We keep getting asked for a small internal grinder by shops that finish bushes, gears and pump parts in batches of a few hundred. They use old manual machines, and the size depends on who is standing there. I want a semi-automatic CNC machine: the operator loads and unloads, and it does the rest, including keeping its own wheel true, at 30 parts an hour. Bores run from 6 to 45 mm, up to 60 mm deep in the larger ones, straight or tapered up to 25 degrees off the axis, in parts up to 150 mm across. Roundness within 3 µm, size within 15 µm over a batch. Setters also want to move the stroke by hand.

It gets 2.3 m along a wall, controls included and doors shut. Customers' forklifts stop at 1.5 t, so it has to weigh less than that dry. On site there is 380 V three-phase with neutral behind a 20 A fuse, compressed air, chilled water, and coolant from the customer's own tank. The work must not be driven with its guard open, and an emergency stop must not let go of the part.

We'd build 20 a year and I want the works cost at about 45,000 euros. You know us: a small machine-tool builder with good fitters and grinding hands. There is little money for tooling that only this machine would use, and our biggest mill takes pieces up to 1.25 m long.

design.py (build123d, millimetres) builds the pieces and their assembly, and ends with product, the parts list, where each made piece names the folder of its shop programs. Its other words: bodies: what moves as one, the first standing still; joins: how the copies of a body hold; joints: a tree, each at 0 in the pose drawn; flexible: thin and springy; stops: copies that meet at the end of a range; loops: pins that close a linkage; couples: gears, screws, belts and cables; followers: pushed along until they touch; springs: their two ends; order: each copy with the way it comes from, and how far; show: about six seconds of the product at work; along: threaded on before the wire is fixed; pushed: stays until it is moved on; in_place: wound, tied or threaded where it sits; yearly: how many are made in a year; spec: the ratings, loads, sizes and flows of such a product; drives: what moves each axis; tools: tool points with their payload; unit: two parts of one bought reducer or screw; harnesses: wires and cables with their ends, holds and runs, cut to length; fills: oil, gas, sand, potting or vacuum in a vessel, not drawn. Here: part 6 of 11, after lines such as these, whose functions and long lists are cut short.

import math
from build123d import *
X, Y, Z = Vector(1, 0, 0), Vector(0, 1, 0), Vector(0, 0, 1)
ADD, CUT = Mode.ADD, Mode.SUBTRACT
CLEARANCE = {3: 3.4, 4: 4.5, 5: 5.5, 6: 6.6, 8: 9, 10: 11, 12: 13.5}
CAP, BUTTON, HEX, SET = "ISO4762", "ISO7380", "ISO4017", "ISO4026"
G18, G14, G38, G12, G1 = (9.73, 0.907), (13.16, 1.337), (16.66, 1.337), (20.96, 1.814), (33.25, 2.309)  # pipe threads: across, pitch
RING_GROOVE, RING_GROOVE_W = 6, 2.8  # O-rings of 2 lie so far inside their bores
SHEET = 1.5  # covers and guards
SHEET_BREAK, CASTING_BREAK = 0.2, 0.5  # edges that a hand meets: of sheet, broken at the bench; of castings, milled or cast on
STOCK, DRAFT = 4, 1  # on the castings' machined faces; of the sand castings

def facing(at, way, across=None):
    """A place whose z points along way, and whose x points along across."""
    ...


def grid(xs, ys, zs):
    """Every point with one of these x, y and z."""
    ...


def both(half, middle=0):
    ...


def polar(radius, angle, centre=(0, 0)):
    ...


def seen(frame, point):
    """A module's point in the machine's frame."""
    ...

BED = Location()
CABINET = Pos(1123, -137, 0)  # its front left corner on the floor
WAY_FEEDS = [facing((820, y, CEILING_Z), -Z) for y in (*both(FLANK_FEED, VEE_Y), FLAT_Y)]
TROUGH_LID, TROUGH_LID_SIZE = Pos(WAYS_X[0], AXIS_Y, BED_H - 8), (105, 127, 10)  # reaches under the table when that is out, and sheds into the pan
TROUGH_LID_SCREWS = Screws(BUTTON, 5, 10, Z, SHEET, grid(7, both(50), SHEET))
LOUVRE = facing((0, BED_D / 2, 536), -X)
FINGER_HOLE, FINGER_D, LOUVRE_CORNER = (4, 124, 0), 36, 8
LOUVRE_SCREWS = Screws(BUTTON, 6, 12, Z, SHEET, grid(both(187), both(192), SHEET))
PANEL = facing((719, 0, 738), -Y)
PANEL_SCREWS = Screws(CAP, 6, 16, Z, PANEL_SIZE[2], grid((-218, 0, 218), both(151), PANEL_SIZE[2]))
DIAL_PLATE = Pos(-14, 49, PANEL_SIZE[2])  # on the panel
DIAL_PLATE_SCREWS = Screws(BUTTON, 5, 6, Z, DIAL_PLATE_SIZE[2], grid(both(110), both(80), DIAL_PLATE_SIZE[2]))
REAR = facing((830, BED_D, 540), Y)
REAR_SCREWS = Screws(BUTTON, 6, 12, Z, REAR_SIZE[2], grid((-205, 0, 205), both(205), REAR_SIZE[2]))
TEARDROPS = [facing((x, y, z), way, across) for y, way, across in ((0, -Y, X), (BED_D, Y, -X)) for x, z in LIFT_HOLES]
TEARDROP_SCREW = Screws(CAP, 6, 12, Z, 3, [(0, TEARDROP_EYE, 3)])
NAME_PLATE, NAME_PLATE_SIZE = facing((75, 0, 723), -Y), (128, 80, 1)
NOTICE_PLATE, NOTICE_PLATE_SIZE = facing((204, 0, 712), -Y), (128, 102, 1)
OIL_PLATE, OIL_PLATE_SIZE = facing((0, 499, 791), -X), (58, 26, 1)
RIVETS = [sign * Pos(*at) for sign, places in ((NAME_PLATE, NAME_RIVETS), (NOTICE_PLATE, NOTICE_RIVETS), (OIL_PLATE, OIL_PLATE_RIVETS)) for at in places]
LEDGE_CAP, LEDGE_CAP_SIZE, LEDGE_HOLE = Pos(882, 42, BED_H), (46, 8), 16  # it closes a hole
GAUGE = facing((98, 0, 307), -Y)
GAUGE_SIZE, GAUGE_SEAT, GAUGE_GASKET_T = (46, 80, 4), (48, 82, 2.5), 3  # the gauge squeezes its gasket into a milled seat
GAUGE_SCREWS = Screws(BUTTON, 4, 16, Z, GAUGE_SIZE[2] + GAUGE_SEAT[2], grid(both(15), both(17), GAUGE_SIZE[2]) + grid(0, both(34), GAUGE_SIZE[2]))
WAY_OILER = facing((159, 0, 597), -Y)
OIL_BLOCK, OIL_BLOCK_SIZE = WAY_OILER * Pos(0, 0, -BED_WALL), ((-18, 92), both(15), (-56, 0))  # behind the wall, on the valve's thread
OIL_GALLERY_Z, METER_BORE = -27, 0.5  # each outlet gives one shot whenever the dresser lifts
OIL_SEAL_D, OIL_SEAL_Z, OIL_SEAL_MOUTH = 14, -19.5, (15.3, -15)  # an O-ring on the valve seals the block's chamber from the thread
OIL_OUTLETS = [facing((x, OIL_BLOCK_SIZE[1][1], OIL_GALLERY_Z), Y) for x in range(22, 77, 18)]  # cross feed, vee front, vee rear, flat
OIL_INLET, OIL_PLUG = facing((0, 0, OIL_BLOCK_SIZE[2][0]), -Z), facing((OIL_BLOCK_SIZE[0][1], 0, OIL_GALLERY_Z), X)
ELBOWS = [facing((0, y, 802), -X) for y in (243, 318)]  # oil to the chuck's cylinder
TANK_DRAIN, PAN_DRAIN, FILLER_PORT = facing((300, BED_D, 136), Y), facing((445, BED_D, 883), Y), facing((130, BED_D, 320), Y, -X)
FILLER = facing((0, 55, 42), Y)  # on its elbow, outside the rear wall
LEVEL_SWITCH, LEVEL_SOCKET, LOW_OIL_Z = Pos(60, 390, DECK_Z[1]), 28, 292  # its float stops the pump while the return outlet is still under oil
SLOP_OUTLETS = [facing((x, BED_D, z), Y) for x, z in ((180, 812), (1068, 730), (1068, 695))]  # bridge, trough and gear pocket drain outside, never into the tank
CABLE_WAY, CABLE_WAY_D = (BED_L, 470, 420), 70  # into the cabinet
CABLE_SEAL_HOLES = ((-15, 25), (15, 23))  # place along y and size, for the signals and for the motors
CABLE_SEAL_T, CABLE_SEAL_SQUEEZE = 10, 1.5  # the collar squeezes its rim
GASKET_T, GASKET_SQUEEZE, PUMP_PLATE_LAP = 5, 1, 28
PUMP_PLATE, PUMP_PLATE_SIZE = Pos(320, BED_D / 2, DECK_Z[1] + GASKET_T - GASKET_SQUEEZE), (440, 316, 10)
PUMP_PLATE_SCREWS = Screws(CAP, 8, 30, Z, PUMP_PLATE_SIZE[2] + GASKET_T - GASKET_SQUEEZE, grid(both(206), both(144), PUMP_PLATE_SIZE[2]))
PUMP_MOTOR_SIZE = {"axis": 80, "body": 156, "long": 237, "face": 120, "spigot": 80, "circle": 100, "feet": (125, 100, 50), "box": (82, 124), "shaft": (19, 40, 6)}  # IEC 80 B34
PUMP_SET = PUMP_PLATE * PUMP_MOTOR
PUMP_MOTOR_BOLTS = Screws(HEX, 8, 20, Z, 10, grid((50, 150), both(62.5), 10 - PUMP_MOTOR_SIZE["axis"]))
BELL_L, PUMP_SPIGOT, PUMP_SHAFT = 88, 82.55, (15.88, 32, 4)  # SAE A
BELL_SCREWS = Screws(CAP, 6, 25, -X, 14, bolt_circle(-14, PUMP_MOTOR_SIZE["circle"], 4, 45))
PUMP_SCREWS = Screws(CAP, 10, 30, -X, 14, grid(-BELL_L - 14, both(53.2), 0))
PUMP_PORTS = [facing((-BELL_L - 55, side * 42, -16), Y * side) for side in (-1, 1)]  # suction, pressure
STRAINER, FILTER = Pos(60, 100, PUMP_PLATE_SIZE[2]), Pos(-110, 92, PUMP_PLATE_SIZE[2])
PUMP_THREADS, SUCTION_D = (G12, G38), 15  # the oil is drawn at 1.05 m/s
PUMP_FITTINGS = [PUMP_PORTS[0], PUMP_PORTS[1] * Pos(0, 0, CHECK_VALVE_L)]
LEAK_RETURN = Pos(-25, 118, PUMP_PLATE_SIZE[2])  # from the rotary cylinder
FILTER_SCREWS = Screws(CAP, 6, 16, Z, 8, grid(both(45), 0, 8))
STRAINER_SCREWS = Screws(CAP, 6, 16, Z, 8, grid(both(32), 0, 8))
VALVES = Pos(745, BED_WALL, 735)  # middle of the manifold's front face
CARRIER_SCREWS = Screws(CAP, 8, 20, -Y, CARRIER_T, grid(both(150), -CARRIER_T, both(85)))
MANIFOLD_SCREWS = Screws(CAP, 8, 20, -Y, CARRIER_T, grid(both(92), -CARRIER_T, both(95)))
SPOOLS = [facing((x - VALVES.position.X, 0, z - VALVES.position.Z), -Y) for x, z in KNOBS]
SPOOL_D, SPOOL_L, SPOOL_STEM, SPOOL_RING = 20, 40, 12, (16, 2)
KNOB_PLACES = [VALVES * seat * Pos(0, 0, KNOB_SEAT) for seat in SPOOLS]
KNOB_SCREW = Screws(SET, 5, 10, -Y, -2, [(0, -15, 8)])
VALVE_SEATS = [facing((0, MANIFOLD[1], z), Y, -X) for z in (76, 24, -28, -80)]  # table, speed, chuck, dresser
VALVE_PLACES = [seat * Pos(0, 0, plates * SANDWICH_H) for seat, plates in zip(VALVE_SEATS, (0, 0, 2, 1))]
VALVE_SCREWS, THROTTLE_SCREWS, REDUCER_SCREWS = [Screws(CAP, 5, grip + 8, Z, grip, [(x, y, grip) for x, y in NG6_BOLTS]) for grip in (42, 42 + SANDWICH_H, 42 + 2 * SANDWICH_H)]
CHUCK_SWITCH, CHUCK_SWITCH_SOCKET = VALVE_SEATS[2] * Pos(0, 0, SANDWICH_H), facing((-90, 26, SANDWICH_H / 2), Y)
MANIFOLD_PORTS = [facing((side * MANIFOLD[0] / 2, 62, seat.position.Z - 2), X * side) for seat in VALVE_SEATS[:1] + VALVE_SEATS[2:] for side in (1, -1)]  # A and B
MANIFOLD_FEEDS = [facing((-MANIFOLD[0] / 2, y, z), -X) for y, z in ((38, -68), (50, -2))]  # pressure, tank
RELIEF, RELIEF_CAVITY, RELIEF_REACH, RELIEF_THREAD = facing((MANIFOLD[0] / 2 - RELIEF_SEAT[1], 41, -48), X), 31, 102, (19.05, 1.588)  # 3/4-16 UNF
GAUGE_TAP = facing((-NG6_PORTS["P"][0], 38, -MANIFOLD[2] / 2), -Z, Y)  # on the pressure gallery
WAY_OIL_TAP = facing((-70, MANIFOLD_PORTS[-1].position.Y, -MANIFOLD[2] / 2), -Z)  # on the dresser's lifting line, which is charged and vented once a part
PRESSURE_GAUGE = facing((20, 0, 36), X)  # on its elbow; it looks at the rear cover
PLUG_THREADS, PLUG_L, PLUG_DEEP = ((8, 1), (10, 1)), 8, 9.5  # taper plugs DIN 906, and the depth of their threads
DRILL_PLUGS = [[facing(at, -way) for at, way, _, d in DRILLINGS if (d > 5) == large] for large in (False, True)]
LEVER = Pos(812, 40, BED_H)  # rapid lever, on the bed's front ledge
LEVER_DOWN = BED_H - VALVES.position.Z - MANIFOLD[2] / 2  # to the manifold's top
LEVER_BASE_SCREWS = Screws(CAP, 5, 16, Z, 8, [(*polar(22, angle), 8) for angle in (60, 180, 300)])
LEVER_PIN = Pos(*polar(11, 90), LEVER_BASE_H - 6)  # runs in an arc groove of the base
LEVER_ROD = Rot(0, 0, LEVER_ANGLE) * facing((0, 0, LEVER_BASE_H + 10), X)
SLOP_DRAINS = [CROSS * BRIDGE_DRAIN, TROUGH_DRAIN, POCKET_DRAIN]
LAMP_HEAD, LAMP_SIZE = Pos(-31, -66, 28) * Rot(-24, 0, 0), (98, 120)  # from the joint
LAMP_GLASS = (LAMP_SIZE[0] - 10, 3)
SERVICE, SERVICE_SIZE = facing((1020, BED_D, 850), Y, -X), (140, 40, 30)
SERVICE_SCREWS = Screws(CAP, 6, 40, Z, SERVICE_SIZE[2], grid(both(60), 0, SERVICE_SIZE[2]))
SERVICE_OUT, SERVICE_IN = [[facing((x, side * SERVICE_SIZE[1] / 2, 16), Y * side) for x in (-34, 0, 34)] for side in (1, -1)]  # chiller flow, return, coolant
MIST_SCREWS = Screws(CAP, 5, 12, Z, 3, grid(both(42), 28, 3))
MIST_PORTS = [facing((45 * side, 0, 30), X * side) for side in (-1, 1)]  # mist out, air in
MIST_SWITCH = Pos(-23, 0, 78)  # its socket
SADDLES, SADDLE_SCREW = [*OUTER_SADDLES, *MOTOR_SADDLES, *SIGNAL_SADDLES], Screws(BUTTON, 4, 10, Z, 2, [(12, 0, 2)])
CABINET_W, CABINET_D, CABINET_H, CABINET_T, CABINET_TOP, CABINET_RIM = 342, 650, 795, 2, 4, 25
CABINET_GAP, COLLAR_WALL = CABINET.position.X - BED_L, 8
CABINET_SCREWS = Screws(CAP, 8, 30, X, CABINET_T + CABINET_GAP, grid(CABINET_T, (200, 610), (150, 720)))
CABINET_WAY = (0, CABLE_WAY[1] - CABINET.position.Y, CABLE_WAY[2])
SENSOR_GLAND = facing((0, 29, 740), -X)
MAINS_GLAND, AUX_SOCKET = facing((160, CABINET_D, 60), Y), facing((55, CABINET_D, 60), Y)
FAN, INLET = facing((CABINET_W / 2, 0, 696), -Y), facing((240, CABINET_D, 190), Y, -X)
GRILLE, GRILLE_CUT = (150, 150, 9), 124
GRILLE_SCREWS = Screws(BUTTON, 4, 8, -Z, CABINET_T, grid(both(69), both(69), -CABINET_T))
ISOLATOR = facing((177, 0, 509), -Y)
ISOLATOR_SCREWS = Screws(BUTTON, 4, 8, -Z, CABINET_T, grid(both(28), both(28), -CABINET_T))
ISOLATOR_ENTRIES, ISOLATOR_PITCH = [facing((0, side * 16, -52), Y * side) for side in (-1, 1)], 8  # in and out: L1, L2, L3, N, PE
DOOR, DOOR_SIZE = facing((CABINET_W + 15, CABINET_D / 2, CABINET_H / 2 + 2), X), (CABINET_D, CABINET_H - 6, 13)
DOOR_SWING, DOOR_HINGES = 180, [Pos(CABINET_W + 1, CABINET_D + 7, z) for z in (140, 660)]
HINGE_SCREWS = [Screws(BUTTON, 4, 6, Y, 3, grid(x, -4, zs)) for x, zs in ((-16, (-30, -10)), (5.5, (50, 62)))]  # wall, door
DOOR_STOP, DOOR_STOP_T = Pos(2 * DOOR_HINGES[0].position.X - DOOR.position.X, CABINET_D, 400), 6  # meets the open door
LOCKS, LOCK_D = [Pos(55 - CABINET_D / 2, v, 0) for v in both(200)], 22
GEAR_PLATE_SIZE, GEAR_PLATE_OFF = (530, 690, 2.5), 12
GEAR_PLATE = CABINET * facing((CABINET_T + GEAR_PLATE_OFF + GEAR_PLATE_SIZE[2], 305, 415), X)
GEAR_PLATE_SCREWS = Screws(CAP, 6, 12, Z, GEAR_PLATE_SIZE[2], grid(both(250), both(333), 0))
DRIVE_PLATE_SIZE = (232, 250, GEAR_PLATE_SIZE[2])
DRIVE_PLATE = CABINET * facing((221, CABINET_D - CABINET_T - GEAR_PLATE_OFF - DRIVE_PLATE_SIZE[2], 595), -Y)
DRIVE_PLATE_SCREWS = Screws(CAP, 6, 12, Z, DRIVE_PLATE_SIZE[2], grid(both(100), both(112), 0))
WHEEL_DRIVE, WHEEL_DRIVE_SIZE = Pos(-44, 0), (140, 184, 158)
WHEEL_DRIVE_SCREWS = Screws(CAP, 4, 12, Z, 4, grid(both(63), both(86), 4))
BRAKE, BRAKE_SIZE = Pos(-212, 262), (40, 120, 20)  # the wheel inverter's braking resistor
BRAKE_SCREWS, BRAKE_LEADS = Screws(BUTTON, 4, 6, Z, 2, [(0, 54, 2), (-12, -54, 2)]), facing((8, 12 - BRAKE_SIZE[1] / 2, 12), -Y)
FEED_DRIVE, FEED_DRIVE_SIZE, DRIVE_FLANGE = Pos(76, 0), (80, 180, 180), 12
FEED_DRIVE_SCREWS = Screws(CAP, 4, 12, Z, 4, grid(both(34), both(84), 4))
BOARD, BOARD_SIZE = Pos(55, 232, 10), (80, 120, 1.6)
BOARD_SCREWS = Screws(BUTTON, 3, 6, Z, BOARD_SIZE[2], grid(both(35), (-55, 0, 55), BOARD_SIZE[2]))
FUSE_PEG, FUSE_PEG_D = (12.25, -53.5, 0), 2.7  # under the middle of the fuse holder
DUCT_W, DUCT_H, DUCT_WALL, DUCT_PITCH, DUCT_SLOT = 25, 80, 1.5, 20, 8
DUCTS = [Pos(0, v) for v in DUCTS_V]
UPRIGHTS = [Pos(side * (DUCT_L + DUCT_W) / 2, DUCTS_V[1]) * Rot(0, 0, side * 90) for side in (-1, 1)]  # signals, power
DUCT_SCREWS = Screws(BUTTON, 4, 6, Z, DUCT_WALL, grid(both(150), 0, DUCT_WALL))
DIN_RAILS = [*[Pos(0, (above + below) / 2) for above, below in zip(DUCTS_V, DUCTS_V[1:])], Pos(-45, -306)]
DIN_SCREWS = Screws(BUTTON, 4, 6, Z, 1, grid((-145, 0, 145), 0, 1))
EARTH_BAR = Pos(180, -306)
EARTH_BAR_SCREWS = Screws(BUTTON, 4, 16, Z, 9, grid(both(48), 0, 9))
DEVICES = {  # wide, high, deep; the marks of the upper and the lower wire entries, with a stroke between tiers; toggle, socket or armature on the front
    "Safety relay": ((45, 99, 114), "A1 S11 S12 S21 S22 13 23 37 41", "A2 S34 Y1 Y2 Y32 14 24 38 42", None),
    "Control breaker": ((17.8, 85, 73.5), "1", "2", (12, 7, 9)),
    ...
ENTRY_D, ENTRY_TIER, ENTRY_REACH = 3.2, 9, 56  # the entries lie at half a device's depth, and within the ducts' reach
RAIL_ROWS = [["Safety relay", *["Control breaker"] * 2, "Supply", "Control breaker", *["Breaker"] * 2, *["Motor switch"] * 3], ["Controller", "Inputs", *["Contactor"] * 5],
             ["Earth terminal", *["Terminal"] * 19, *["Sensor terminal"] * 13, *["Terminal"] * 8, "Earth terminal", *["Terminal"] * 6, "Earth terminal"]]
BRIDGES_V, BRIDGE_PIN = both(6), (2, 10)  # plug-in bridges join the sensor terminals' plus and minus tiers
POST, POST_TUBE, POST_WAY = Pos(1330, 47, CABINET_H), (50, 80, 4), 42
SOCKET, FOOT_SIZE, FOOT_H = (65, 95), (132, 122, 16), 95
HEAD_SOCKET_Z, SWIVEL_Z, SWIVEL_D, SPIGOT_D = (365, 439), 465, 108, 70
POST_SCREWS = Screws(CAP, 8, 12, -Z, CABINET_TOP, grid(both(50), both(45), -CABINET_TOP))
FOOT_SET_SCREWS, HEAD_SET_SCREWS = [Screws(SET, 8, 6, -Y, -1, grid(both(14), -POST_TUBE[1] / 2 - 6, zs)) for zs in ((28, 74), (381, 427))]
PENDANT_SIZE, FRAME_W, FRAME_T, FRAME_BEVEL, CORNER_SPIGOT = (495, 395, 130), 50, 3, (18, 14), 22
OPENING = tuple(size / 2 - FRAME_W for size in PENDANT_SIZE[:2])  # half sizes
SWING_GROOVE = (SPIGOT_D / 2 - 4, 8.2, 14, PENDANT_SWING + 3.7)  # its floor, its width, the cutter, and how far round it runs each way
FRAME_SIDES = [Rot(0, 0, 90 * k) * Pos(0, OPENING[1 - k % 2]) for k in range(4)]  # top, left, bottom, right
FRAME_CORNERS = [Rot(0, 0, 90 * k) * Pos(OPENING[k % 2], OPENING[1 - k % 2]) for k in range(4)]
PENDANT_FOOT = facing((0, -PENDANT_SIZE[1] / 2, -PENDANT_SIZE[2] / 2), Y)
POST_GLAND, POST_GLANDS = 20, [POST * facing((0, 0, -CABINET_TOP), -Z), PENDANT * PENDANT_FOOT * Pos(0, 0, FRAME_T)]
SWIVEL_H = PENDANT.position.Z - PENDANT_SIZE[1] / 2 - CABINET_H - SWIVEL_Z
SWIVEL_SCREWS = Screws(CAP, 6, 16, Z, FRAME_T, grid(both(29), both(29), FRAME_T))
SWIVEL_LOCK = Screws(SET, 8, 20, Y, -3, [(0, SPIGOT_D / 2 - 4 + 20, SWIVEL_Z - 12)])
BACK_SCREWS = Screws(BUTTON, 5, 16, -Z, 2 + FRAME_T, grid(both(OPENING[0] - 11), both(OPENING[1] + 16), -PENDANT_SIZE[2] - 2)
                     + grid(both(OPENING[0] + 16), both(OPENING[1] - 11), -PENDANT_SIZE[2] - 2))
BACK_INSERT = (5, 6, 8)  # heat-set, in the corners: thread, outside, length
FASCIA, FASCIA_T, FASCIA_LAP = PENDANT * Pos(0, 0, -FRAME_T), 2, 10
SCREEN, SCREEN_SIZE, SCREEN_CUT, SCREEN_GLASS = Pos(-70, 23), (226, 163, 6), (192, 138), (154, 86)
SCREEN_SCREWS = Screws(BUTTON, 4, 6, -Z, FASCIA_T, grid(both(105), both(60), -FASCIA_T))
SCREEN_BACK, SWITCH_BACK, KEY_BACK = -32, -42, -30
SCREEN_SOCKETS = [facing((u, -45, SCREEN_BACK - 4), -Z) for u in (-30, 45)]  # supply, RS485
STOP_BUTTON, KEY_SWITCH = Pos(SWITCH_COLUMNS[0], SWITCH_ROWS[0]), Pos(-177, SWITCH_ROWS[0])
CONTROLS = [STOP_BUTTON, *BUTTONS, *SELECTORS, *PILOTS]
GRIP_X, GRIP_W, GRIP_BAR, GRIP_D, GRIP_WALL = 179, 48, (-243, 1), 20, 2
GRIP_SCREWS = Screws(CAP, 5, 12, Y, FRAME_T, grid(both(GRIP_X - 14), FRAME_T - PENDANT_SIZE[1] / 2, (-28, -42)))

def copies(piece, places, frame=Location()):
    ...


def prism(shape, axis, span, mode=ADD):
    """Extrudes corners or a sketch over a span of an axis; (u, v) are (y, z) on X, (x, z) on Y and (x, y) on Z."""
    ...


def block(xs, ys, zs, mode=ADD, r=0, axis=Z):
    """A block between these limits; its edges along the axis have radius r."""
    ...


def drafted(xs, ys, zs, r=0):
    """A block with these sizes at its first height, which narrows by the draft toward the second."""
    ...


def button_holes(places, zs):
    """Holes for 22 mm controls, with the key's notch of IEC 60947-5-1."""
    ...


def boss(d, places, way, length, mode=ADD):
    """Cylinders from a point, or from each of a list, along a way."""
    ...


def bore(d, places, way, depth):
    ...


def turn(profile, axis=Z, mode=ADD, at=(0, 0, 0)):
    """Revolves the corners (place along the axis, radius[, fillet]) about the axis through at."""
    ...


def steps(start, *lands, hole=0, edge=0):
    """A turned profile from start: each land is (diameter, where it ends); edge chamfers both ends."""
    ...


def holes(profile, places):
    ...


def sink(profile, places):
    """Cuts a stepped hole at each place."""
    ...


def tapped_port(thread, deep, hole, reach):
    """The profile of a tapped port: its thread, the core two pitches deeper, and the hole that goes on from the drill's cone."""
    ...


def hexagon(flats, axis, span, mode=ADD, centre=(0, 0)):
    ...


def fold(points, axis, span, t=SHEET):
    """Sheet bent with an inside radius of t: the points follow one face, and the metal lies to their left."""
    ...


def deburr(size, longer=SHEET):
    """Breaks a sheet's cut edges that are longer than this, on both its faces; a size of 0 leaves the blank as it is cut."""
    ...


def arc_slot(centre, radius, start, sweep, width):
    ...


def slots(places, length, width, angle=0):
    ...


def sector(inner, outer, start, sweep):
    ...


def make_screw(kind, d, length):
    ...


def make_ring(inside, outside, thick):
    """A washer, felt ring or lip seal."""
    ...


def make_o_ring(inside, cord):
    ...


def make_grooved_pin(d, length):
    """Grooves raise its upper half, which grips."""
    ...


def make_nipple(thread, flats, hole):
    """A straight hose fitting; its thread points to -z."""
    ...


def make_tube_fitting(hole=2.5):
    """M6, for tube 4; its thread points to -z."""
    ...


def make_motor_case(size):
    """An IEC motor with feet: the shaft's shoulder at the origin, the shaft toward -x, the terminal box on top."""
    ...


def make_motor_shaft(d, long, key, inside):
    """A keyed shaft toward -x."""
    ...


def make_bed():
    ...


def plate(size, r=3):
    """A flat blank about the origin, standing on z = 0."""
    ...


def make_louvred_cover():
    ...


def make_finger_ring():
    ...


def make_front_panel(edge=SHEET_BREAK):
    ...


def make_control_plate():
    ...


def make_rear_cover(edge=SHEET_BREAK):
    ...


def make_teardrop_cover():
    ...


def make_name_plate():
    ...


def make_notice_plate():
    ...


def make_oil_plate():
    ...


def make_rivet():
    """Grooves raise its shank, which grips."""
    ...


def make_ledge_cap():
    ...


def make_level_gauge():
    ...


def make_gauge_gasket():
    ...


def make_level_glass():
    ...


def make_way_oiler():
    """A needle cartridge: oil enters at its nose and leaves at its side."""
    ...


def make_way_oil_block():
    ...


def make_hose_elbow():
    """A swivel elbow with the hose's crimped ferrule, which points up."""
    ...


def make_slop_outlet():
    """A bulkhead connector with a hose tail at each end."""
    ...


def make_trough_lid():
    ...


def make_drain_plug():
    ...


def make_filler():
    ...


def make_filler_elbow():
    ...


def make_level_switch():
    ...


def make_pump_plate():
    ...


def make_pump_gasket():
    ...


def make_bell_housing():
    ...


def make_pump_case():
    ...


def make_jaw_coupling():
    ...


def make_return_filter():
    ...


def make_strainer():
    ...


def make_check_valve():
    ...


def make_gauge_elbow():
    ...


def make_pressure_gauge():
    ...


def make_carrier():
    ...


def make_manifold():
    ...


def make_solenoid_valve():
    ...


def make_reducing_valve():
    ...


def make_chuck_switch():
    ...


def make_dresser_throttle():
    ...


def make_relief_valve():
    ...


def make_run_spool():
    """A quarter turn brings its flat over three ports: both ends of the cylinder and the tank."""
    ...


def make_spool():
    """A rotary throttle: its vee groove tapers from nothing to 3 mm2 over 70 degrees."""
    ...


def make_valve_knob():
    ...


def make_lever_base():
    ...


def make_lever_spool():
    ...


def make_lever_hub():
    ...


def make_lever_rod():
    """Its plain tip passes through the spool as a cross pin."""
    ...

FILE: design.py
def make_lamp_head():
    d, long = LAMP_SIZE
    with BuildPart() as shade:
        turn([(0, d / 2 - 3), (0, d / 2), (long, d / 2, 12), (long, 0), (long - 3, 0), (long - 3, d / 2 - 3, 9)])
    back = Vector(seen(LAMP_HEAD, (*polar(d / 2 - 2, 52), 26)))
    with BuildPart() as head:
        add(LAMP_HEAD * shade.part)
        turn(steps(-5.95, (32, 5.95)), X)
        boss(9, (0, 0, 0), back, back.length)
        bore(8.1, (-6, 0, 0), X, 12)
    return head.part


def make_lamp_trim():
    """The ring that holds the glass, and the grip."""
    d, long = LAMP_SIZE
    with BuildPart() as trim:
        turn([(0, d / 2 - 8), (-5, d / 2 - 6), (-5, d / 2, 2), (0, d / 2), (0, d / 2 - 3), (3, d / 2 - 3), (3, LAMP_GLASS[0] / 2), (0, LAMP_GLASS[0] / 2)])
        prism(sector(d / 2, d / 2 + 3, 254, 16), Z, (-3, 50))
        prism(sector(d / 2, d / 2 + 5, 248, 28), Z, (42, long - 12))
    return trim.part


def make_lamp_glass():
    with BuildPart() as glass:
        turn(steps(0, LAMP_GLASS))
    return glass.part


def make_lamp_bulb():
    """A reflector bulb in its holder"""
    back = LAMP_SIZE[1] - 3
    with BuildPart() as bulb:
        turn([(22, 0), (22, 4, 2), (38, 4), (34, 16), (24, 27), (10, 33), (10, 35), (25, 29), (36, 18), (42, 7.5), (52, 7.5), (52, 12), (80, 12), (80, 5), (back, 5), (back, 0)])
    return bulb.part


def make_lamp_switch():
    with BuildPart() as switch:
        prism(sector(LAMP_SIZE[0] / 2 + 5, LAMP_SIZE[0] / 2 + 8, 256, 12), Z, (66, 86))
    return switch.part


# ---- Services and cabinet

def make_service_block():
    with BuildPart() as service:
        plate(SERVICE_SIZE, 2)
        sink(tapped_port(G14, 12, 8, SERVICE_SIZE[1] / 2), SERVICE_OUT + SERVICE_IN)
        SERVICE_SCREWS.clear()
    return service.part


def make_mist_unit():
    """Filter regulator, mist lubricator and pressure switch on one bracket."""
    with BuildPart() as unit:
        block(both(50), (-20, 38), (0, MIST_SCREWS.grip), r=3)
        block(both(45), both(18), (MIST_SCREWS.grip, 52), r=4)
        for x in both(23):
            turn([(-110, 0), (-110, 19, 12), (0, 19), (0, 13), (52, 13, 3), (52, 0)], Y, at=(x, 0, 30))
        boss(40, (23, 0, 52), Z, 18)
        hexagon(24, Z, (52, 70), centre=tuple(MIST_SWITCH.position)[:2])
        add(holes(steps(-8, (8, 0)), [MIST_SWITCH]))
        add(holes(steps(0, (13, 18), hole=5), MIST_PORTS))
        MIST_SCREWS.clear()
    return unit.part


def make_cabinet_wall():
    wide, deep = CABINET_W, CABINET_D
    with BuildPart() as opening:
        plate((GRILLE_CUT, GRILLE_CUT, -CABINET_T), 1)
    with BuildPart() as wall:
        fold([(wide, deep - CABINET_RIM), (wide, deep), (0, deep), (0, 0), (wide, 0), (wide, CABINET_RIM)], Z, (0, CABINET_H - CABINET_TOP), CABINET_T)
        for place in (FAN, INLET):
            add(place * opening.part, mode=CUT)
            GRILLE_SCREWS.clear(place)
        for place, d in ((ISOLATOR, 54), (SENSOR_GLAND, 16.5), (AUX_SOCKET, 16.5), (MAINS_GLAND, 25.5)):
            sink(steps(-CABINET_T, (d, 0)), [place])
        bore(CABLE_WAY_D, CABINET_WAY, X, CABINET_T)
        bore(CLEARANCE[CABINET_SCREWS.d], CABINET_SCREWS.places, -X, CABINET_T)
        ISOLATOR_SCREWS.clear(ISOLATOR)
        for hinge in DOOR_HINGES:
            HINGE_SCREWS[0].tap(hinge, CABINET_T)
    return wall.part


def make_cabinet_top(edge=SHEET_BREAK):
    home = Pos(0, 0, CABINET_TOP - CABINET_H) * CABINET.inverse() * POST
    with BuildPart() as top:
        block((0, CABINET_W), (0, CABINET_D), (0, CABINET_TOP), r=2 * CABINET_T)
        sink(steps(-CABINET_TOP, (POST_GLAND + 0.5, 0)), [home])
        POST_SCREWS.clear(home)
        deburr(edge)
    return top.part


def make_cabinet_floor():
    with BuildPart() as floor:
        plate((CABINET_W - 2 * CABINET_T, CABINET_D - 2 * CABINET_T, CABINET_T), CABINET_T)
    return floor.part


def make_cable_way_collar():
    return make_ring(CABLE_WAY_D, CABLE_WAY_D + 2 * COLLAR_WALL, CABINET_GAP)


def make_cable_seal():
    """Its halves close round both bundles, and their gel fills the gaps between the cables."""
    with BuildPart() as seal:
        boss(CABLE_WAY_D + 2 * CABLE_SEAL_SQUEEZE, ((CABINET_GAP - CABLE_SEAL_T) / 2, 0, 0), X, CABLE_SEAL_T)
        for y, d in CABLE_SEAL_HOLES:
            bore(d, (0, y, 0), X, CABINET_GAP)
    return seal.part


def make_cabinet_sill():
    with BuildPart() as sill:
        plate((CABINET_D - 2 * CABINET_RIM, CABINET_RIM, CABINET_T), 0)
    return sill.part


def make_cabinet_door(edge=SHEET_BREAK):
    (wide, high, deep), bend = DOOR_SIZE, 2 * CABINET_T
    with BuildPart() as door:
        for axis, half, span in ((Y, wide / 2, high / 2), (X, high / 2, wide / 2)):
            fold([(half, -deep), (half, 0), (-half, 0), (-half, -deep)], axis, both(span - bend), CABINET_T)
        bore(LOCK_D + 0.5, [tuple(lock.position) for lock in LOCKS], -Z, CABINET_T)
        for hinge in DOOR_HINGES:
            HINGE_SCREWS[1].tap(DOOR.inverse() * hinge, CABINET_T)
        deburr(edge, deep)
    return door.part


def make_door_seal():
    """As the shut door presses it against the cabinet's rim."""
    wide, high, _ = DOOR_SIZE
    with BuildPart() as seal:
        for inset, mode in ((7, ADD), (19, CUT)):
            block(both(wide / 2 - inset), both(high / 2 - inset), (CABINET_W - DOOR.position.X, -CABINET_T), mode)
    return seal.part


def make_hinge_pin():
    with BuildPart() as half:
        turn([(-40, 0), (-40, 6, 5), (0, 6), (0, 3.5), (24, 3.5), (24, 0)])
        block((-24, -1), (-7, -4), (-36, 0))
        HINGE_SCREWS[0].clear()
    return half.part


def make_hinge_sleeve():
    with BuildPart() as half:
        turn([(0.1, 3.55), (0.1, 6), (40, 6, 5), (40, 0), (25, 0), (25, 3.55)])
        block((1, 11), (-7, -4), (0.1, 68))
        HINGE_SCREWS[1].clear()
    return half.part


def make_door_stop():
    with BuildPart() as stop:
        prism([(0, 0), (0, 44, 3), (-12, 44, 3), (-44, 0)], Z, (0, DOOR_STOP_T))
    return stop.part


def make_lock_housing():
    with BuildPart() as housing:
        turn(steps(-16.5, (LOCK_D, 0), (28, 4), hole=14.1, edge=1))
    return housing.part


def make_lock_cam():
    behind = CABINET_W - CABINET_T - DOOR.position.X
    with BuildPart() as cam:
        turn(steps(behind, (14, -4), (5, 3)))
        block(both(5.5), both(1), (-4, 3))  # double bit
        prism(slots([(-17, 0)], 52, 18), Z, (behind - 5, behind))
        for side in (-1, 1):
            prism([(side * 2, behind), (side * 9, behind), (side * 9, behind - 4)], X, (-45, -12), CUT)  # ramps draw the door in
    return cam.part


def make_tie_saddle():
    with BuildPart() as saddle:
        block((-7, 19), both(8), (0, SADDLE_SCREW.grip), r=3)
        block(both(5), both(7), (2, 5), r=1)
        block(both(2.5), both(7), (2, 3.6), CUT)
        SADDLE_SCREW.clear()
    return saddle.part


def make_tie_mount():
    with BuildPart() as mount:
        plate((20, 20, 2), 2)
        block(both(5), both(5), (2, 5), r=1)
        block(both(2.5), both(5), (2, 3.6), CUT)
    return mount.part


def make_grille(deep):
    wide, _, thick = GRILLE
    with BuildPart() as grille:
        plate(GRILLE, 4)
        block(both(GRILLE_CUT / 2 - 0.5), both(GRILLE_CUT / 2 - 0.5), (-deep, 0), r=2)
        for v in range(-58, 60, 13):
            prism([(v - 5, thick), (v + 1, thick), (v + 6, 1), (v, 1)], X, both(wide / 2 - 4), CUT)
        for start in range(3, 360, 90):  # between hub and struts
            prism(sector(23, 57.5, start, 84), Z, (-deep, 2), CUT)
        GRILLE_SCREWS.tap(through=7)
    return grille.part


def make_aux_socket():
    """M12, A-coded, IEC 61076-2-101."""
    with BuildPart() as socket:
        turn(steps(-12, (16, 0), (14, 14), edge=0.5))
        hexagon(19, Z, (0, 4))
        turn(steps(5, (12, 14), hole=8.2), mode=CUT)
        bore(1, [(*polar(2.5, 45 + 90 * k), 14) for k in range(4)], -Z, 7)
    return socket.part


def make_isolator():
    with BuildPart() as isolator:
        plate((68, 68, 16), 4)
        boss(52, (0, 0, 0), -Z, 18)
        plate((5 * ISOLATOR_PITCH + 1, 2 * ISOLATOR_ENTRIES[1].position.Y, -66), 2)
        sink(steps(-8, (4.5, 0)), [place * Pos(k * ISOLATOR_PITCH, 0) for place in ISOLATOR_ENTRIES for k in range(-2, 3)])
        bore(5, grid([k * ISOLATOR_PITCH for k in range(-2, 3)], both(11), -66), Z, 4)
        bore(8.1, (0, 0, 16), -Z, 30)
        ISOLATOR_SCREWS.tap(through=9)
    return isolator.part


def make_isolator_knob():
    with BuildPart() as knob:
        turn([(-10, 0), (-10, 4), (16.1, 4), (16.1, 31), (26, 31, 2), (26, 0)])
        prism([(-30, 26), (33, 26), (30, 44, 4), (-16, 44, 6)], Y, both(7))
    return knob.part


def make_mounting_plate():
    thick = GEAR_PLATE_SIZE[2]
    with BuildPart() as mounting:
        plate((*GEAR_PLATE_SIZE[:2], -thick))
        GEAR_PLATE_SCREWS.clear()
        bore(3, [seen(BOARD, (u, v, -BOARD.position.Z)) for u, v, _ in BOARD_SCREWS.places], -Z, thick)
        for screws, frame in [(EARTH_BAR_SCREWS, EARTH_BAR), (BRAKE_SCREWS, BRAKE),
                              *[(DIN_SCREWS, rail) for rail in DIN_RAILS], *[(DUCT_SCREWS, duct) for duct in DUCTS + UPRIGHTS]]:
            screws.tap(frame, thick)
    return mounting.part


def make_drive_plate():
    thick = DRIVE_PLATE_SIZE[2]
    with BuildPart() as mounting:
        plate((*DRIVE_PLATE_SIZE[:2], -thick))
        DRIVE_PLATE_SCREWS.clear()
        WHEEL_DRIVE_SCREWS.tap(WHEEL_DRIVE, thick)
        FEED_DRIVE_SCREWS.tap(FEED_DRIVE, thick)
    return mounting.part


def entries(kind):
    """A device's wire entries by their marks; z points the way the wire comes out."""
    (wide, high, deep), upper, lower, _ = DEVICES[kind]
    places = {}
    for side, tiers in ((1, upper.split("/")), (-1, lower.split("/"))):
        for tier, marks in enumerate(map(str.split, tiers)):
            w = min(deep / 2, ENTRY_REACH) + (tier - len(tiers) // 2) * ENTRY_TIER
            places |= {mark: facing(((k + 0.5) * wide / len(marks) - wide / 2, side * high / 2, w), Y * side) for k, mark in enumerate(marks)}
    return places


def make_drive(kind, size, screws):
    wide, high, deep = size
    with BuildPart() as drive:
        plate((wide, high, screws.grip))
        plate(DEVICES[kind][0])
        for u in range(12 - int(wide / 2), int(wide / 2) - 8, 12):
            block(both(3.5, u), both(high / 2), (10, 48), CUT)  # heat sink
        block(both(wide / 2 - 12), (10, 60), (deep, deep + 3), r=3)  # keypad
        block(both(wide / 2 - 6), (-high / 2, 40 - high / 2), (deep - 45, deep), CUT)  # terminal room
        sink(steps(-8, (ENTRY_D + 1, 0)), entries(kind).values())
        screws.clear()
    return drive.part


def make_brake_resistor():
    wide, long, high = BRAKE_SIZE
    with BuildPart() as resistor:
        plate((wide, long, BRAKE_SCREWS.grip))
        block(both(wide / 2), both(BRAKE_LEADS.position.Y), (0, high))
        for u in range(-15, 16, 6):
            block(both(1.5, u), both(long / 2), (high - 2, high), CUT)  # ribs
        BRAKE_SCREWS.clear()
    return resistor.part


def make_valve_driver_board():
    with BuildPart() as board:
        plate(BOARD_SIZE, 2)
        BOARD_SCREWS.clear()
        bore(FUSE_PEG_D, FUSE_PEG, Z, BOARD_SIZE[2])
    return board.part


def make_standoff():
    with BuildPart() as standoff:
        hexagon(5.5, Z, (-BOARD.position.Z, 0))
        boss(3, (0, 0, -BOARD.position.Z), -Z, 6)
        bore(3, (0, 0, 0), -Z, 7)
    return standoff.part


def make_din_rail(long):
    with BuildPart() as rail:
        fold([(-17.5, 6.5), (-13.5, 6.5), (-13.5, 0), (13.5, 0), (13.5, 6.5), (17.5, 6.5)], X, both(long / 2), 1)
        DIN_SCREWS.clear()
    return rail.part


def mirrored(half):
    """The corners of a half, and of its mirror image across u = 0."""
    return half + [(-u, v) for u, v in half[::-1]]


def make_duct(long, junctions=(), gaps=()):
    """Its fingers are snapped out where other ducts join it, and where looms leave it."""
    side, neck, bead = DUCT_W / 2, DUCT_W / 2 - DUCT_WALL, DUCT_H - 5
    with BuildPart() as duct:
        prism(mirrored([(side, 0), (side, bead - 3), (neck, bead - 3), (neck, bead), (neck + 0.5, bead), (neck, DUCT_H - 1.2), (neck - 1.3, DUCT_H - 1.2),
                        (neck - 1.3, bead - 4.5), (neck, bead - 4.5), (neck, DUCT_WALL)]), X, both(long / 2))
        count = long // (2 * DUCT_PITCH)
        prism(slots([((k + 0.5) * DUCT_PITCH, DUCT_H / 2 + 10) for k in range(-count, count)], DUCT_H, DUCT_SLOT, 90), Y, both(side), CUT)
        for u in junctions:
            block(both(side + 2, u), (0, side), (8, DUCT_H), CUT)
        for gap in gaps:
            block(gap, (-side, 0), (8, DUCT_H), CUT)
        DUCT_SCREWS.clear()
    return duct.part


def make_duct_lid(long):
    side, neck, bead = DUCT_W / 2, DUCT_W / 2 - DUCT_WALL + 0.05, DUCT_H - 5.05
    with BuildPart() as lid:
        prism(mirrored([(side, DUCT_H), (side, bead - 2.8), (neck + 0.5, bead - 2.8), (neck, bead), (neck + 0.5, bead), (neck + 0.5, DUCT_H - 1.2)]), X, both(long / 2 - 0.5))
    return lid.part


def make_earth_bar():
    wide, high, deep = DEVICES["Earth bar"][0]
    with BuildPart() as bar:
        plate((wide + 30, high, deep), 0)
        sink(steps(-high / 2, (5, 0)), entries("Earth bar").values())
        boss(5, [seen(place, (0, 0, -3))[:2] + (deep,) for place in entries("Earth bar").values()], Z, 3)  # a screw for each wire
        EARTH_BAR_SCREWS.clear()
    return bar.part


def make_device(kind):
    """Switchgear for the top-hat rail, whose hooks snap behind the rail's flanges."""
    (wide, high, deep), upper, _, front = DEVICES[kind]
    with BuildPart() as device:
        prism(mirrored([(17.55, 7.5), (17.55, 6.45), (16.8, 6.45), (16.8, 6), (17.8, 2), (high / 2, 2), (high / 2, 0.75 * deep), (high / 2 - 14, 0.75 * deep), (high / 2 - 14, deep)]), X, both(wide / 2))
        if upper:
            sink(steps(-8, (ENTRY_D, 0)), entries(kind).values())
            bore(3.6, sorted({seen(place, (0, 0, -7))[:2] + (0.75 * deep,) for place in entries(kind).values()}), -Z, 2)  # their screws
        if front:
            block(both(front[0] / 2), both(front[1] / 2), (deep, deep + front[2]), r=2)
        if kind == "Sensor terminal":
            bore(BRIDGE_PIN[0], grid(0, BRIDGES_V, deep), -Z, BRIDGE_PIN[1] + 1)
    return device.part


def make_terminal_bridge():
    pitch, count = DEVICES["Sensor terminal"][0][0], RAIL_ROWS[2].count("Sensor terminal")
    with BuildPart() as bridge:
        plate((count * pitch - 1, 4, 4), 0)
        boss(BRIDGE_PIN[0] + 0.02, grid([(k - (count - 1) / 2) * pitch for k in range(count)], 0, 0), -Z, BRIDGE_PIN[1])
    return bridge.part


def switchgear():
    """Each device's place on the mounting plate, by its name; each row is closed by two end stops."""
    beside = GEAR_PLATE.inverse() * DRIVE_PLATE
    places = {"Wheel inverter-1": beside * WHEEL_DRIVE, "Servo drive-1": beside * FEED_DRIVE, "Earth bar-1": EARTH_BAR}
    for rail, row in zip(DIN_RAILS, RAIL_ROWS):
        row = [(kind, DEVICES[kind][0][0]) for kind in ("End stop", *row, "End stop")]
        u = -sum(wide for _, wide in row) / 2
        for kind, wide in row:
            places[f"{kind}-{sum(name.startswith(kind + '-') for name in places) + 1}"] = rail * Pos(u + wide / 2, 0)
            u += wide
    return places


def on_rails(kind):
    return [GEAR_PLATE * place for name, place in switchgear().items() if name.startswith(kind + "-")]


# ---- Post and pendant

def post_socket(root, mouth):
    drafted(both(SOCKET[0] / 2), both(SOCKET[1] / 2), (root, mouth), 12)


def socket_root(casting, z):
    """The edges where the socket stands on its flange."""
    return casting.edges().filter_by_position(Axis.Z, z, z).filter_by(lambda edge: math.hypot(*tuple(edge @ 0.5)[:2]) < SWIVEL_D / 2)


def tube_seat(span):
    block(both(POST_TUBE[0] / 2 + 0.3), (-POST_TUBE[1] / 2 - 0.4, POST_TUBE[1] / 2), span, CUT, 2 * POST_TUBE[2] + 0.3)


def post_foot_casting():
    wide, deep, thick = FOOT_SIZE
    with BuildPart() as foot:
        drafted(both(wide / 2), both(deep / 2), (-STOCK, thick), 8)
        post_socket(thick, FOOT_H)
        fillet(socket_root(foot, thick), 3)
    return foot.part


def make_post_foot():
    with BuildPart() as foot:
        add(post_foot_casting())
        split(bisect_by=Plane.XY)
        tube_seat((FOOT_SIZE[2], FOOT_H))
        bore(POST_WAY, (0, 0, 0), Z, FOOT_H)
        POST_SCREWS.tap()
        FOOT_SET_SCREWS.tap(Pos(0, -2, 0), 12)
    return foot.part


def make_post_tube():
    wide, deep, wall = POST_TUBE
    with BuildPart() as tube:
        for inset, mode in ((0, ADD), (wall, CUT)):
            block(both(wide / 2 - inset), both(deep / 2 - inset), (0, HEAD_SOCKET_Z[1] - 4 - FOOT_SIZE[2]), mode, 2 * wall - inset)
    return tube.part


def post_head_casting():
    (low, top), r = HEAD_SOCKET_Z, SWIVEL_D / 2 + STOCK
    with BuildPart() as head:
        turn([(top, 0), (top, r - 1), (SWIVEL_Z + STOCK, r), (SWIVEL_Z + STOCK, 0)])
        post_socket(top, low)
        fillet(socket_root(head, top), 2)
    return head.part


def make_post_head():
    low, top = HEAD_SOCKET_Z
    with BuildPart() as head:
        add(post_head_casting())
        turn(steps(low - 2, (SWIVEL_D, SWIVEL_Z), edge=1.5), mode=Mode.INTERSECT)
        tube_seat((low, top - 4))
        turn(steps(low, (POST_WAY, SWIVEL_Z - 22), (SPIGOT_D, SWIVEL_Z)), mode=CUT)
        HEAD_SET_SCREWS.tap(Pos(0, -2, 0), 12)
        SWIVEL_LOCK.tap(through=22)
    return head.part


def make_pendant_swivel():
    """The lock screw's tip runs in a groove, whose ends stop the swing."""
    floor, wide, cutter, reach = SWING_GROOVE
    with BuildPart() as swivel:
        turn(steps(-SWIVEL_H - 21, (SPIGOT_D - 0.06, -SWIVEL_H), (SWIVEL_D, 0), hole=POST_WAY, edge=1))
        chamfer(swivel.edges().filter_by(GeomType.CIRCLE).group_by(SortBy.RADIUS)[-1].sort_by(Axis.Z)[0], 0.5)
        prism(arc_slot((0, 0), floor + cutter / 2, 90 - reach, 2 * reach, cutter), Z, both(wide / 2, -SWIVEL_H - 12), CUT)
        SWIVEL_SCREWS.tap()
    return swivel.part


def frame_section(inset=0):
    (across, back), deep = FRAME_BEVEL, PENDANT_SIZE[2]
    flat, side = FRAME_W - across - 0.6 * inset, FRAME_W - inset
    return [(0, inset - deep), (flat, inset - deep), (side, back + 0.7 * inset - deep), (side, -back - 0.7 * inset), (flat, -inset), (0, -inset)]


def frame_side(k, edge):
    home = FRAME_SIDES[k].inverse()
    with BuildPart() as side:
        fold(frame_section(), X, both(OPENING[k % 2]), FRAME_T)
        BACK_SCREWS.clear(home)
        if k == 2:
            sink(steps(0, (POST_GLAND + 0.5, FRAME_T)), [home * PENDANT_FOOT])
            SWIVEL_SCREWS.clear(home * PENDANT_FOOT)
            GRIP_SCREWS.clear(home)
        deburr(edge, FRAME_T)
    return side.part


def make_pendant_top(edge=SHEET_BREAK):
    return frame_side(0, edge)


def make_pendant_side(edge=SHEET_BREAK):
    return frame_side(1, edge)


def make_pendant_bottom(edge=SHEET_BREAK):
    return frame_side(2, edge)


def make_pendant_corner():
    flat, deep, inner = FRAME_W - FRAME_BEVEL[0], PENDANT_SIZE[2], (-CORNER_SPIGOT, 38)
    with BuildPart() as corner:
        prism([(0, 0), (FRAME_W, 0), (FRAME_W, flat), (flat, FRAME_W), (0, FRAME_W)], Z, (-deep, 0))
        for axis in (X, Y):
            prism(frame_section(), axis, (0, FRAME_W), Mode.INTERSECT)
        for axis in (X, Y):
            prism(frame_section(FRAME_T), axis, (-CORNER_SPIGOT, 0))
        block(inner, inner, (24 - deep, -24), CUT)
        block(*[(-CORNER_SPIGOT, FASCIA_LAP + 0.1)] * 2, (-FRAME_T - FASCIA_T - 0.3, -FRAME_T), CUT)
        sink(steps(-13, (5.4, -BACK_INSERT[2]), (BACK_INSERT[1], 0)), BACK_SCREWS.seats(FRAME_CORNERS[0].inverse(), BACK_SCREWS.grip))
    return corner.part


def make_pendant_back(edge=SHEET_BREAK):
    with BuildPart() as back:
        plate((2 * OPENING[0] + 56, 2 * OPENING[1] + 56, 2), 8)
        BACK_SCREWS.clear(Pos(0, 0, PENDANT_SIZE[2] + 2))
        deburr(edge)
    return back.part


def make_fascia():
    with BuildPart() as fascia:
        plate((*[2 * (half + FASCIA_LAP) for half in OPENING], -FASCIA_T), 2)
        block(*[both(size / 2, middle) for size, middle in zip(SCREEN_CUT, SCREEN.position)], (-FASCIA_T, 0), CUT, 1)
        button_holes(CONTROLS, (-FASCIA_T, 0))
        bore(16.2, tuple(KEY_SWITCH.position), -Z, FASCIA_T)
        SCREEN_SCREWS.clear(SCREEN)
    return fascia.part


def make_touch_panel():
    (wide, high), thick = SCREEN_GLASS, SCREEN_SIZE[2]
    with BuildPart() as panel:
        plate(SCREEN_SIZE, 5)
        chamfer(panel.edges().group_by(Axis.Z)[-1], 2)
        plate((SCREEN_CUT[0] - 1, SCREEN_CUT[1] - 1, SCREEN_BACK), 2)
        for (u, v, w), half in zip([socket.position for socket in SCREEN_SOCKETS], (9, 15.5)):
            block(both(half, u), both(6, v), (w, SCREEN_BACK), r=1)
        block(both(wide / 2 + 20), both(high / 2 + 24), (thick - 0.6, thick), CUT, 3)
        block(both(wide / 2), both(high / 2), (thick - 2, thick), CUT)
        SCREEN_SCREWS.tap(through=5)
    return panel.part


def make_touch_glass():
    with BuildPart() as glass:
        plate((*SCREEN_GLASS, 1), 0)
    return glass.part


def make_switch_body():
    """Of a compact 22 mm button, selector or lamp; the panel's face is z = 0."""
    with BuildPart() as body:
        turn([(SWITCH_BACK, 0), (SWITCH_BACK, 10), (-14, 10), (-14, 11), (0, 11), (0, 14.75), (8, 14.75, 2), (8, 11.5), (2, 11.5), (2, 0)])
        block(both(11), both(2), (SWITCH_BACK, SWITCH_BACK + 10), CUT)  # between the terminals
    return body.part


def make_button_cap(high=9):
    with BuildPart() as cap:
        turn([(2, 0), (2, 11.45), (high, 11.45, 0.4 * high - 2), (high, 0)])
    return cap.part


def make_pilot_lens():
    with BuildPart() as lens:
        turn([(2, 0), (2, 11.45), (8, 11.45), (8, 14.5), (17, 14.5, 6), (17, 0)])
    return lens.part


def make_selector_knob():
    with BuildPart() as knob:
        add(make_button_cap())
        prism([(-11, 8.5), (11, 8.5), (10, 24, 3), (-10, 24, 3)], X, both(3))
    return knob.part

def make_stop_head():
    with BuildPart() as head:
        turn([(6, 0), (6, 11.45), (18, 11.45), (18, 19), (30, 19, 7), (30, 0)])
    return head.part


def make_key_switch():
    with BuildPart() as switch:
        turn(steps(KEY_BACK, (14, -12), (16, 0), (19, 5), edge=1))
        block(both(0.8), both(4), (-5, 5), CUT)
    return switch.part


def grip_bracket(side):
    top, (v, w) = -PENDANT_SIZE[1] / 2, GRIP_BAR
    with BuildPart() as bracket:
        prism([(top, -16), (top, -58), (top - 14, -58, 6), (v - 13, w - 12, 10), (v - 13, w + 13, 8), (v + 14, w + 13, 10), (top - 12, -16, 11)], X, both(GRIP_W / 2))
        bore(GRIP_D, (side * GRIP_W / 2, v, w), X * -side, 20)
        GRIP_SCREWS.tap(Pos(side * GRIP_X, 0))
    return bracket.part


def make_left_grip_bracket():
    return grip_bracket(1)


def make_right_grip_bracket():
    return grip_bracket(-1)


def make_grip_bar():
    half = GRIP_X - GRIP_W / 2 + 19.9
    with BuildPart() as bar:
        turn(steps(-half, (GRIP_D, half), hole=GRIP_D - 2 * GRIP_WALL), X)
    return bar.part


if __name__ == "__main__":
    assembly = Compound(children=[
        BED * make_bed(),  # Bed-1
        LOUVRE * make_louvred_cover(),  # Louvred cover-1
        *LOUVRE_SCREWS.copies(LOUVRE),  # Button screw M6x12
        LOUVRE * Pos(*FINGER_HOLE[:2], SHEET) * make_finger_ring(),  # Finger ring-1
        PANEL * make_front_panel(),  # Front panel-1
        *PANEL_SCREWS.copies(PANEL),  # Cap screw M6x16
        PANEL * DIAL_PLATE * make_control_plate(),  # Control plate-1
        *DIAL_PLATE_SCREWS.copies(PANEL * DIAL_PLATE),  # Control plate screw
        REAR * make_rear_cover(),  # Rear cover-1
        *REAR_SCREWS.copies(REAR),  # Button screw M6x12
        *copies(make_teardrop_cover(), TEARDROPS),  # Teardrop cover
        *TEARDROP_SCREW.copies(*TEARDROPS),  # Teardrop screw
        NAME_PLATE * make_name_plate(),  # Name plate-1
        NOTICE_PLATE * make_notice_plate(),  # Notice plate-1
        OIL_PLATE * make_oil_plate(),  # Oil grade plate-1
        *copies(make_rivet(), RIVETS),  # Plate rivet
        LEDGE_CAP * make_ledge_cap(),  # Ledge cap-1
        GAUGE * Pos(0, 0, -GAUGE_SEAT[2]) * make_gauge_gasket(),  # Level gauge gasket-1
        GAUGE * make_level_gauge(),  # Level gauge-1
        GAUGE * make_level_glass(),  # Level gauge glass-1
        *GAUGE_SCREWS.copies(GAUGE),  # Button screw M4x16
        WAY_OILER * make_way_oiler(),  # Way oil valve-1
        OIL_BLOCK * Pos(0, 0, OIL_SEAL_Z) * make_o_ring(OIL_SEAL_D - 4, 2),  # Stem O-ring
        OIL_BLOCK * make_way_oil_block(),  # Way oil block-1
        OIL_BLOCK * OIL_PLUG * make_screw(SET, PLUG_THREADS[0][0], PLUG_L),  # Sealing plug M8
        *copies(make_tube_fitting(METER_BORE), OIL_OUTLETS, OIL_BLOCK),  # Way oil outlet
        *copies(make_tube_fitting(), WAY_FEEDS),  # Oil tube fitting
        *copies(make_nipple(G18, 14, 4), [VALVES * WAY_OIL_TAP, OIL_BLOCK * OIL_INLET]),  # Way oil feed fitting
        PUMP_PLATE * LEAK_RETURN * make_nipple(G18, 14, 5.5),  # Leak oil fitting-1
        *copies(make_nipple(G14, 17, 7.5), SLOP_DRAINS),  # Slop fitting
        *copies(make_slop_outlet(), SLOP_OUTLETS),  # Slop outlet
        TROUGH_LID * make_trough_lid(),  # Trough lid-1
        *TROUGH_LID_SCREWS.copies(TROUGH_LID),  # Button screw M5x10
        *copies(make_hose_elbow(), ELBOWS),  # Hose elbow
        TANK_DRAIN * make_drain_plug(),  # Drain plug-1
        PAN_DRAIN * make_nipple(G1, 38, 25),  # Coolant drain-1
        FILLER_PORT * make_filler_elbow(),  # Filler elbow-1
        FILLER_PORT * FILLER * make_filler(),  # Filler breather-1
        LEVEL_SWITCH * make_level_switch(),  # Oil level switch-1
        PUMP_PLATE * Pos(0, 0, GASKET_SQUEEZE - GASKET_T) * make_pump_gasket(),  # Pump plate gasket-1
        PUMP_PLATE * make_pump_plate(),  # Pump plate-1
        *PUMP_PLATE_SCREWS.copies(PUMP_PLATE),  # Cap screw M8x30
        PUMP_SET * make_motor_case(PUMP_MOTOR_SIZE),  # Pump motor case-1
        PUMP_SET * make_motor_shaft(*PUMP_MOTOR_SIZE["shaft"], 210),  # Pump motor shaft-1
        *PUMP_MOTOR_BOLTS.copies(PUMP_SET),  # Hexagon bolt M8x20
        PUMP_SET * make_bell_housing(),  # Bell housing-1
        *BELL_SCREWS.copies(PUMP_SET),  # Cap screw M6x25
        PUMP_SET * make_jaw_coupling(),  # Pump coupling-1
        PUMP_SET * Pos(-BELL_L, 0, 0) * make_pump_case(),  # Gear pump case-1
        PUMP_SET * Pos(-BELL_L, 0, 0) * Rot(0, 0, 180) * make_motor_shaft(*PUMP_SHAFT, 64),  # Gear pump shaft-1
        *PUMP_SCREWS.copies(PUMP_SET),  # Pump screw
        PUMP_SET * PUMP_PORTS[1] * make_check_valve(),  # Check valve-1
        PUMP_SET * PUMP_FITTINGS[0] * make_nipple(G12, 24, SUCTION_D),  # Suction fitting-1
        PUMP_SET * PUMP_FITTINGS[1] * make_nipple(G38, 22, 7.5),  # Large hydraulic fitting
        PUMP_PLATE * FILTER * make_return_filter(),  # Return filter-1
        *FILTER_SCREWS.copies(PUMP_PLATE * FILTER),  # Cap screw M6x16
        PUMP_PLATE * STRAINER * make_strainer(),  # Suction strainer-1
        *STRAINER_SCREWS.copies(PUMP_PLATE * STRAINER),  # Cap screw M6x16
        VALVES * make_carrier(),  # Valve carrier-1
        *CARRIER_SCREWS.copies(VALVES),  # Cap screw M8x20
        VALVES * make_manifold(),  # Manifold-1
        *MANIFOLD_SCREWS.copies(VALVES),  # Cap screw M8x20
        *copies(make_screw(SET, PLUG_THREADS[0][0], PLUG_L), DRILL_PLUGS[0], VALVES),  # Sealing plug M8
        *copies(make_screw(SET, PLUG_THREADS[1][0], PLUG_L), DRILL_PLUGS[1], VALVES),  # Large manifold plug
        *copies(make_solenoid_valve(), VALVE_PLACES[::3], VALVES),  # Solenoid valve
        VALVES * VALVE_PLACES[1] * make_solenoid_valve(),  # Speed valve-1
        VALVES * VALVE_PLACES[2] * make_solenoid_valve(),  # Chuck valve-1
        VALVES * VALVE_SEATS[2] * make_reducing_valve(),  # Chuck reducing valve-1
        VALVES * CHUCK_SWITCH * make_chuck_switch(),  # Chuck pressure switch-1
        VALVES * VALVE_SEATS[3] * make_dresser_throttle(),  # Dresser throttle-1
        *VALVE_SCREWS.copies(*[VALVES * seat for seat in VALVE_SEATS[:2]]),  # Cap screw M5x50
        *REDUCER_SCREWS.copies(VALVES * VALVE_SEATS[2]),  # Chuck stack screw
        *THROTTLE_SCREWS.copies(VALVES * VALVE_SEATS[3]),  # Dresser stack screw
        VALVES * RELIEF * make_relief_valve(),  # Relief valve-1
        VALVES * GAUGE_TAP * make_gauge_elbow(),  # Gauge elbow-1
        VALVES * GAUGE_TAP * PRESSURE_GAUGE * make_pressure_gauge(),  # Pressure gauge-1
        *copies(make_nipple(G14, 19, 7), MANIFOLD_PORTS, VALVES),  # Hydraulic fitting
        *copies(make_nipple(G38, 22, 7.5), MANIFOLD_FEEDS, VALVES),  # Large hydraulic fitting
        VALVES * SPOOLS[0] * make_run_spool(),  # Run spool-1
        *copies(make_spool(), SPOOLS[1:], VALVES),  # Throttle spool
        *copies(make_o_ring(*SPOOL_RING), [seat * Pos(0, 0, -RING_GROOVE) for seat in SPOOLS], VALVES),  # Spool O-ring
        *copies(make_valve_knob(), KNOB_PLACES),  # Valve knob
        *KNOB_SCREW.copies(*KNOB_PLACES),  # Knob screw
        LEVER * make_lever_base(),  # Lever base-1
        *LEVER_BASE_SCREWS.copies(LEVER),  # Cap screw M5x16
        LEVER * make_lever_spool(),  # Lever spool-1
        LEVER * Pos(0, 0, -LEVER_DOWN - RING_GROOVE) * make_o_ring(10, 2),  # Stem O-ring
        LEVER * make_lever_hub(),  # Lever hub-1
        LEVER * LEVER_PIN * make_grooved_pin(4, 16),  # Lever stop pin-1
        LEVER * LEVER_ROD * make_lever_rod(),  # Lever rod-1
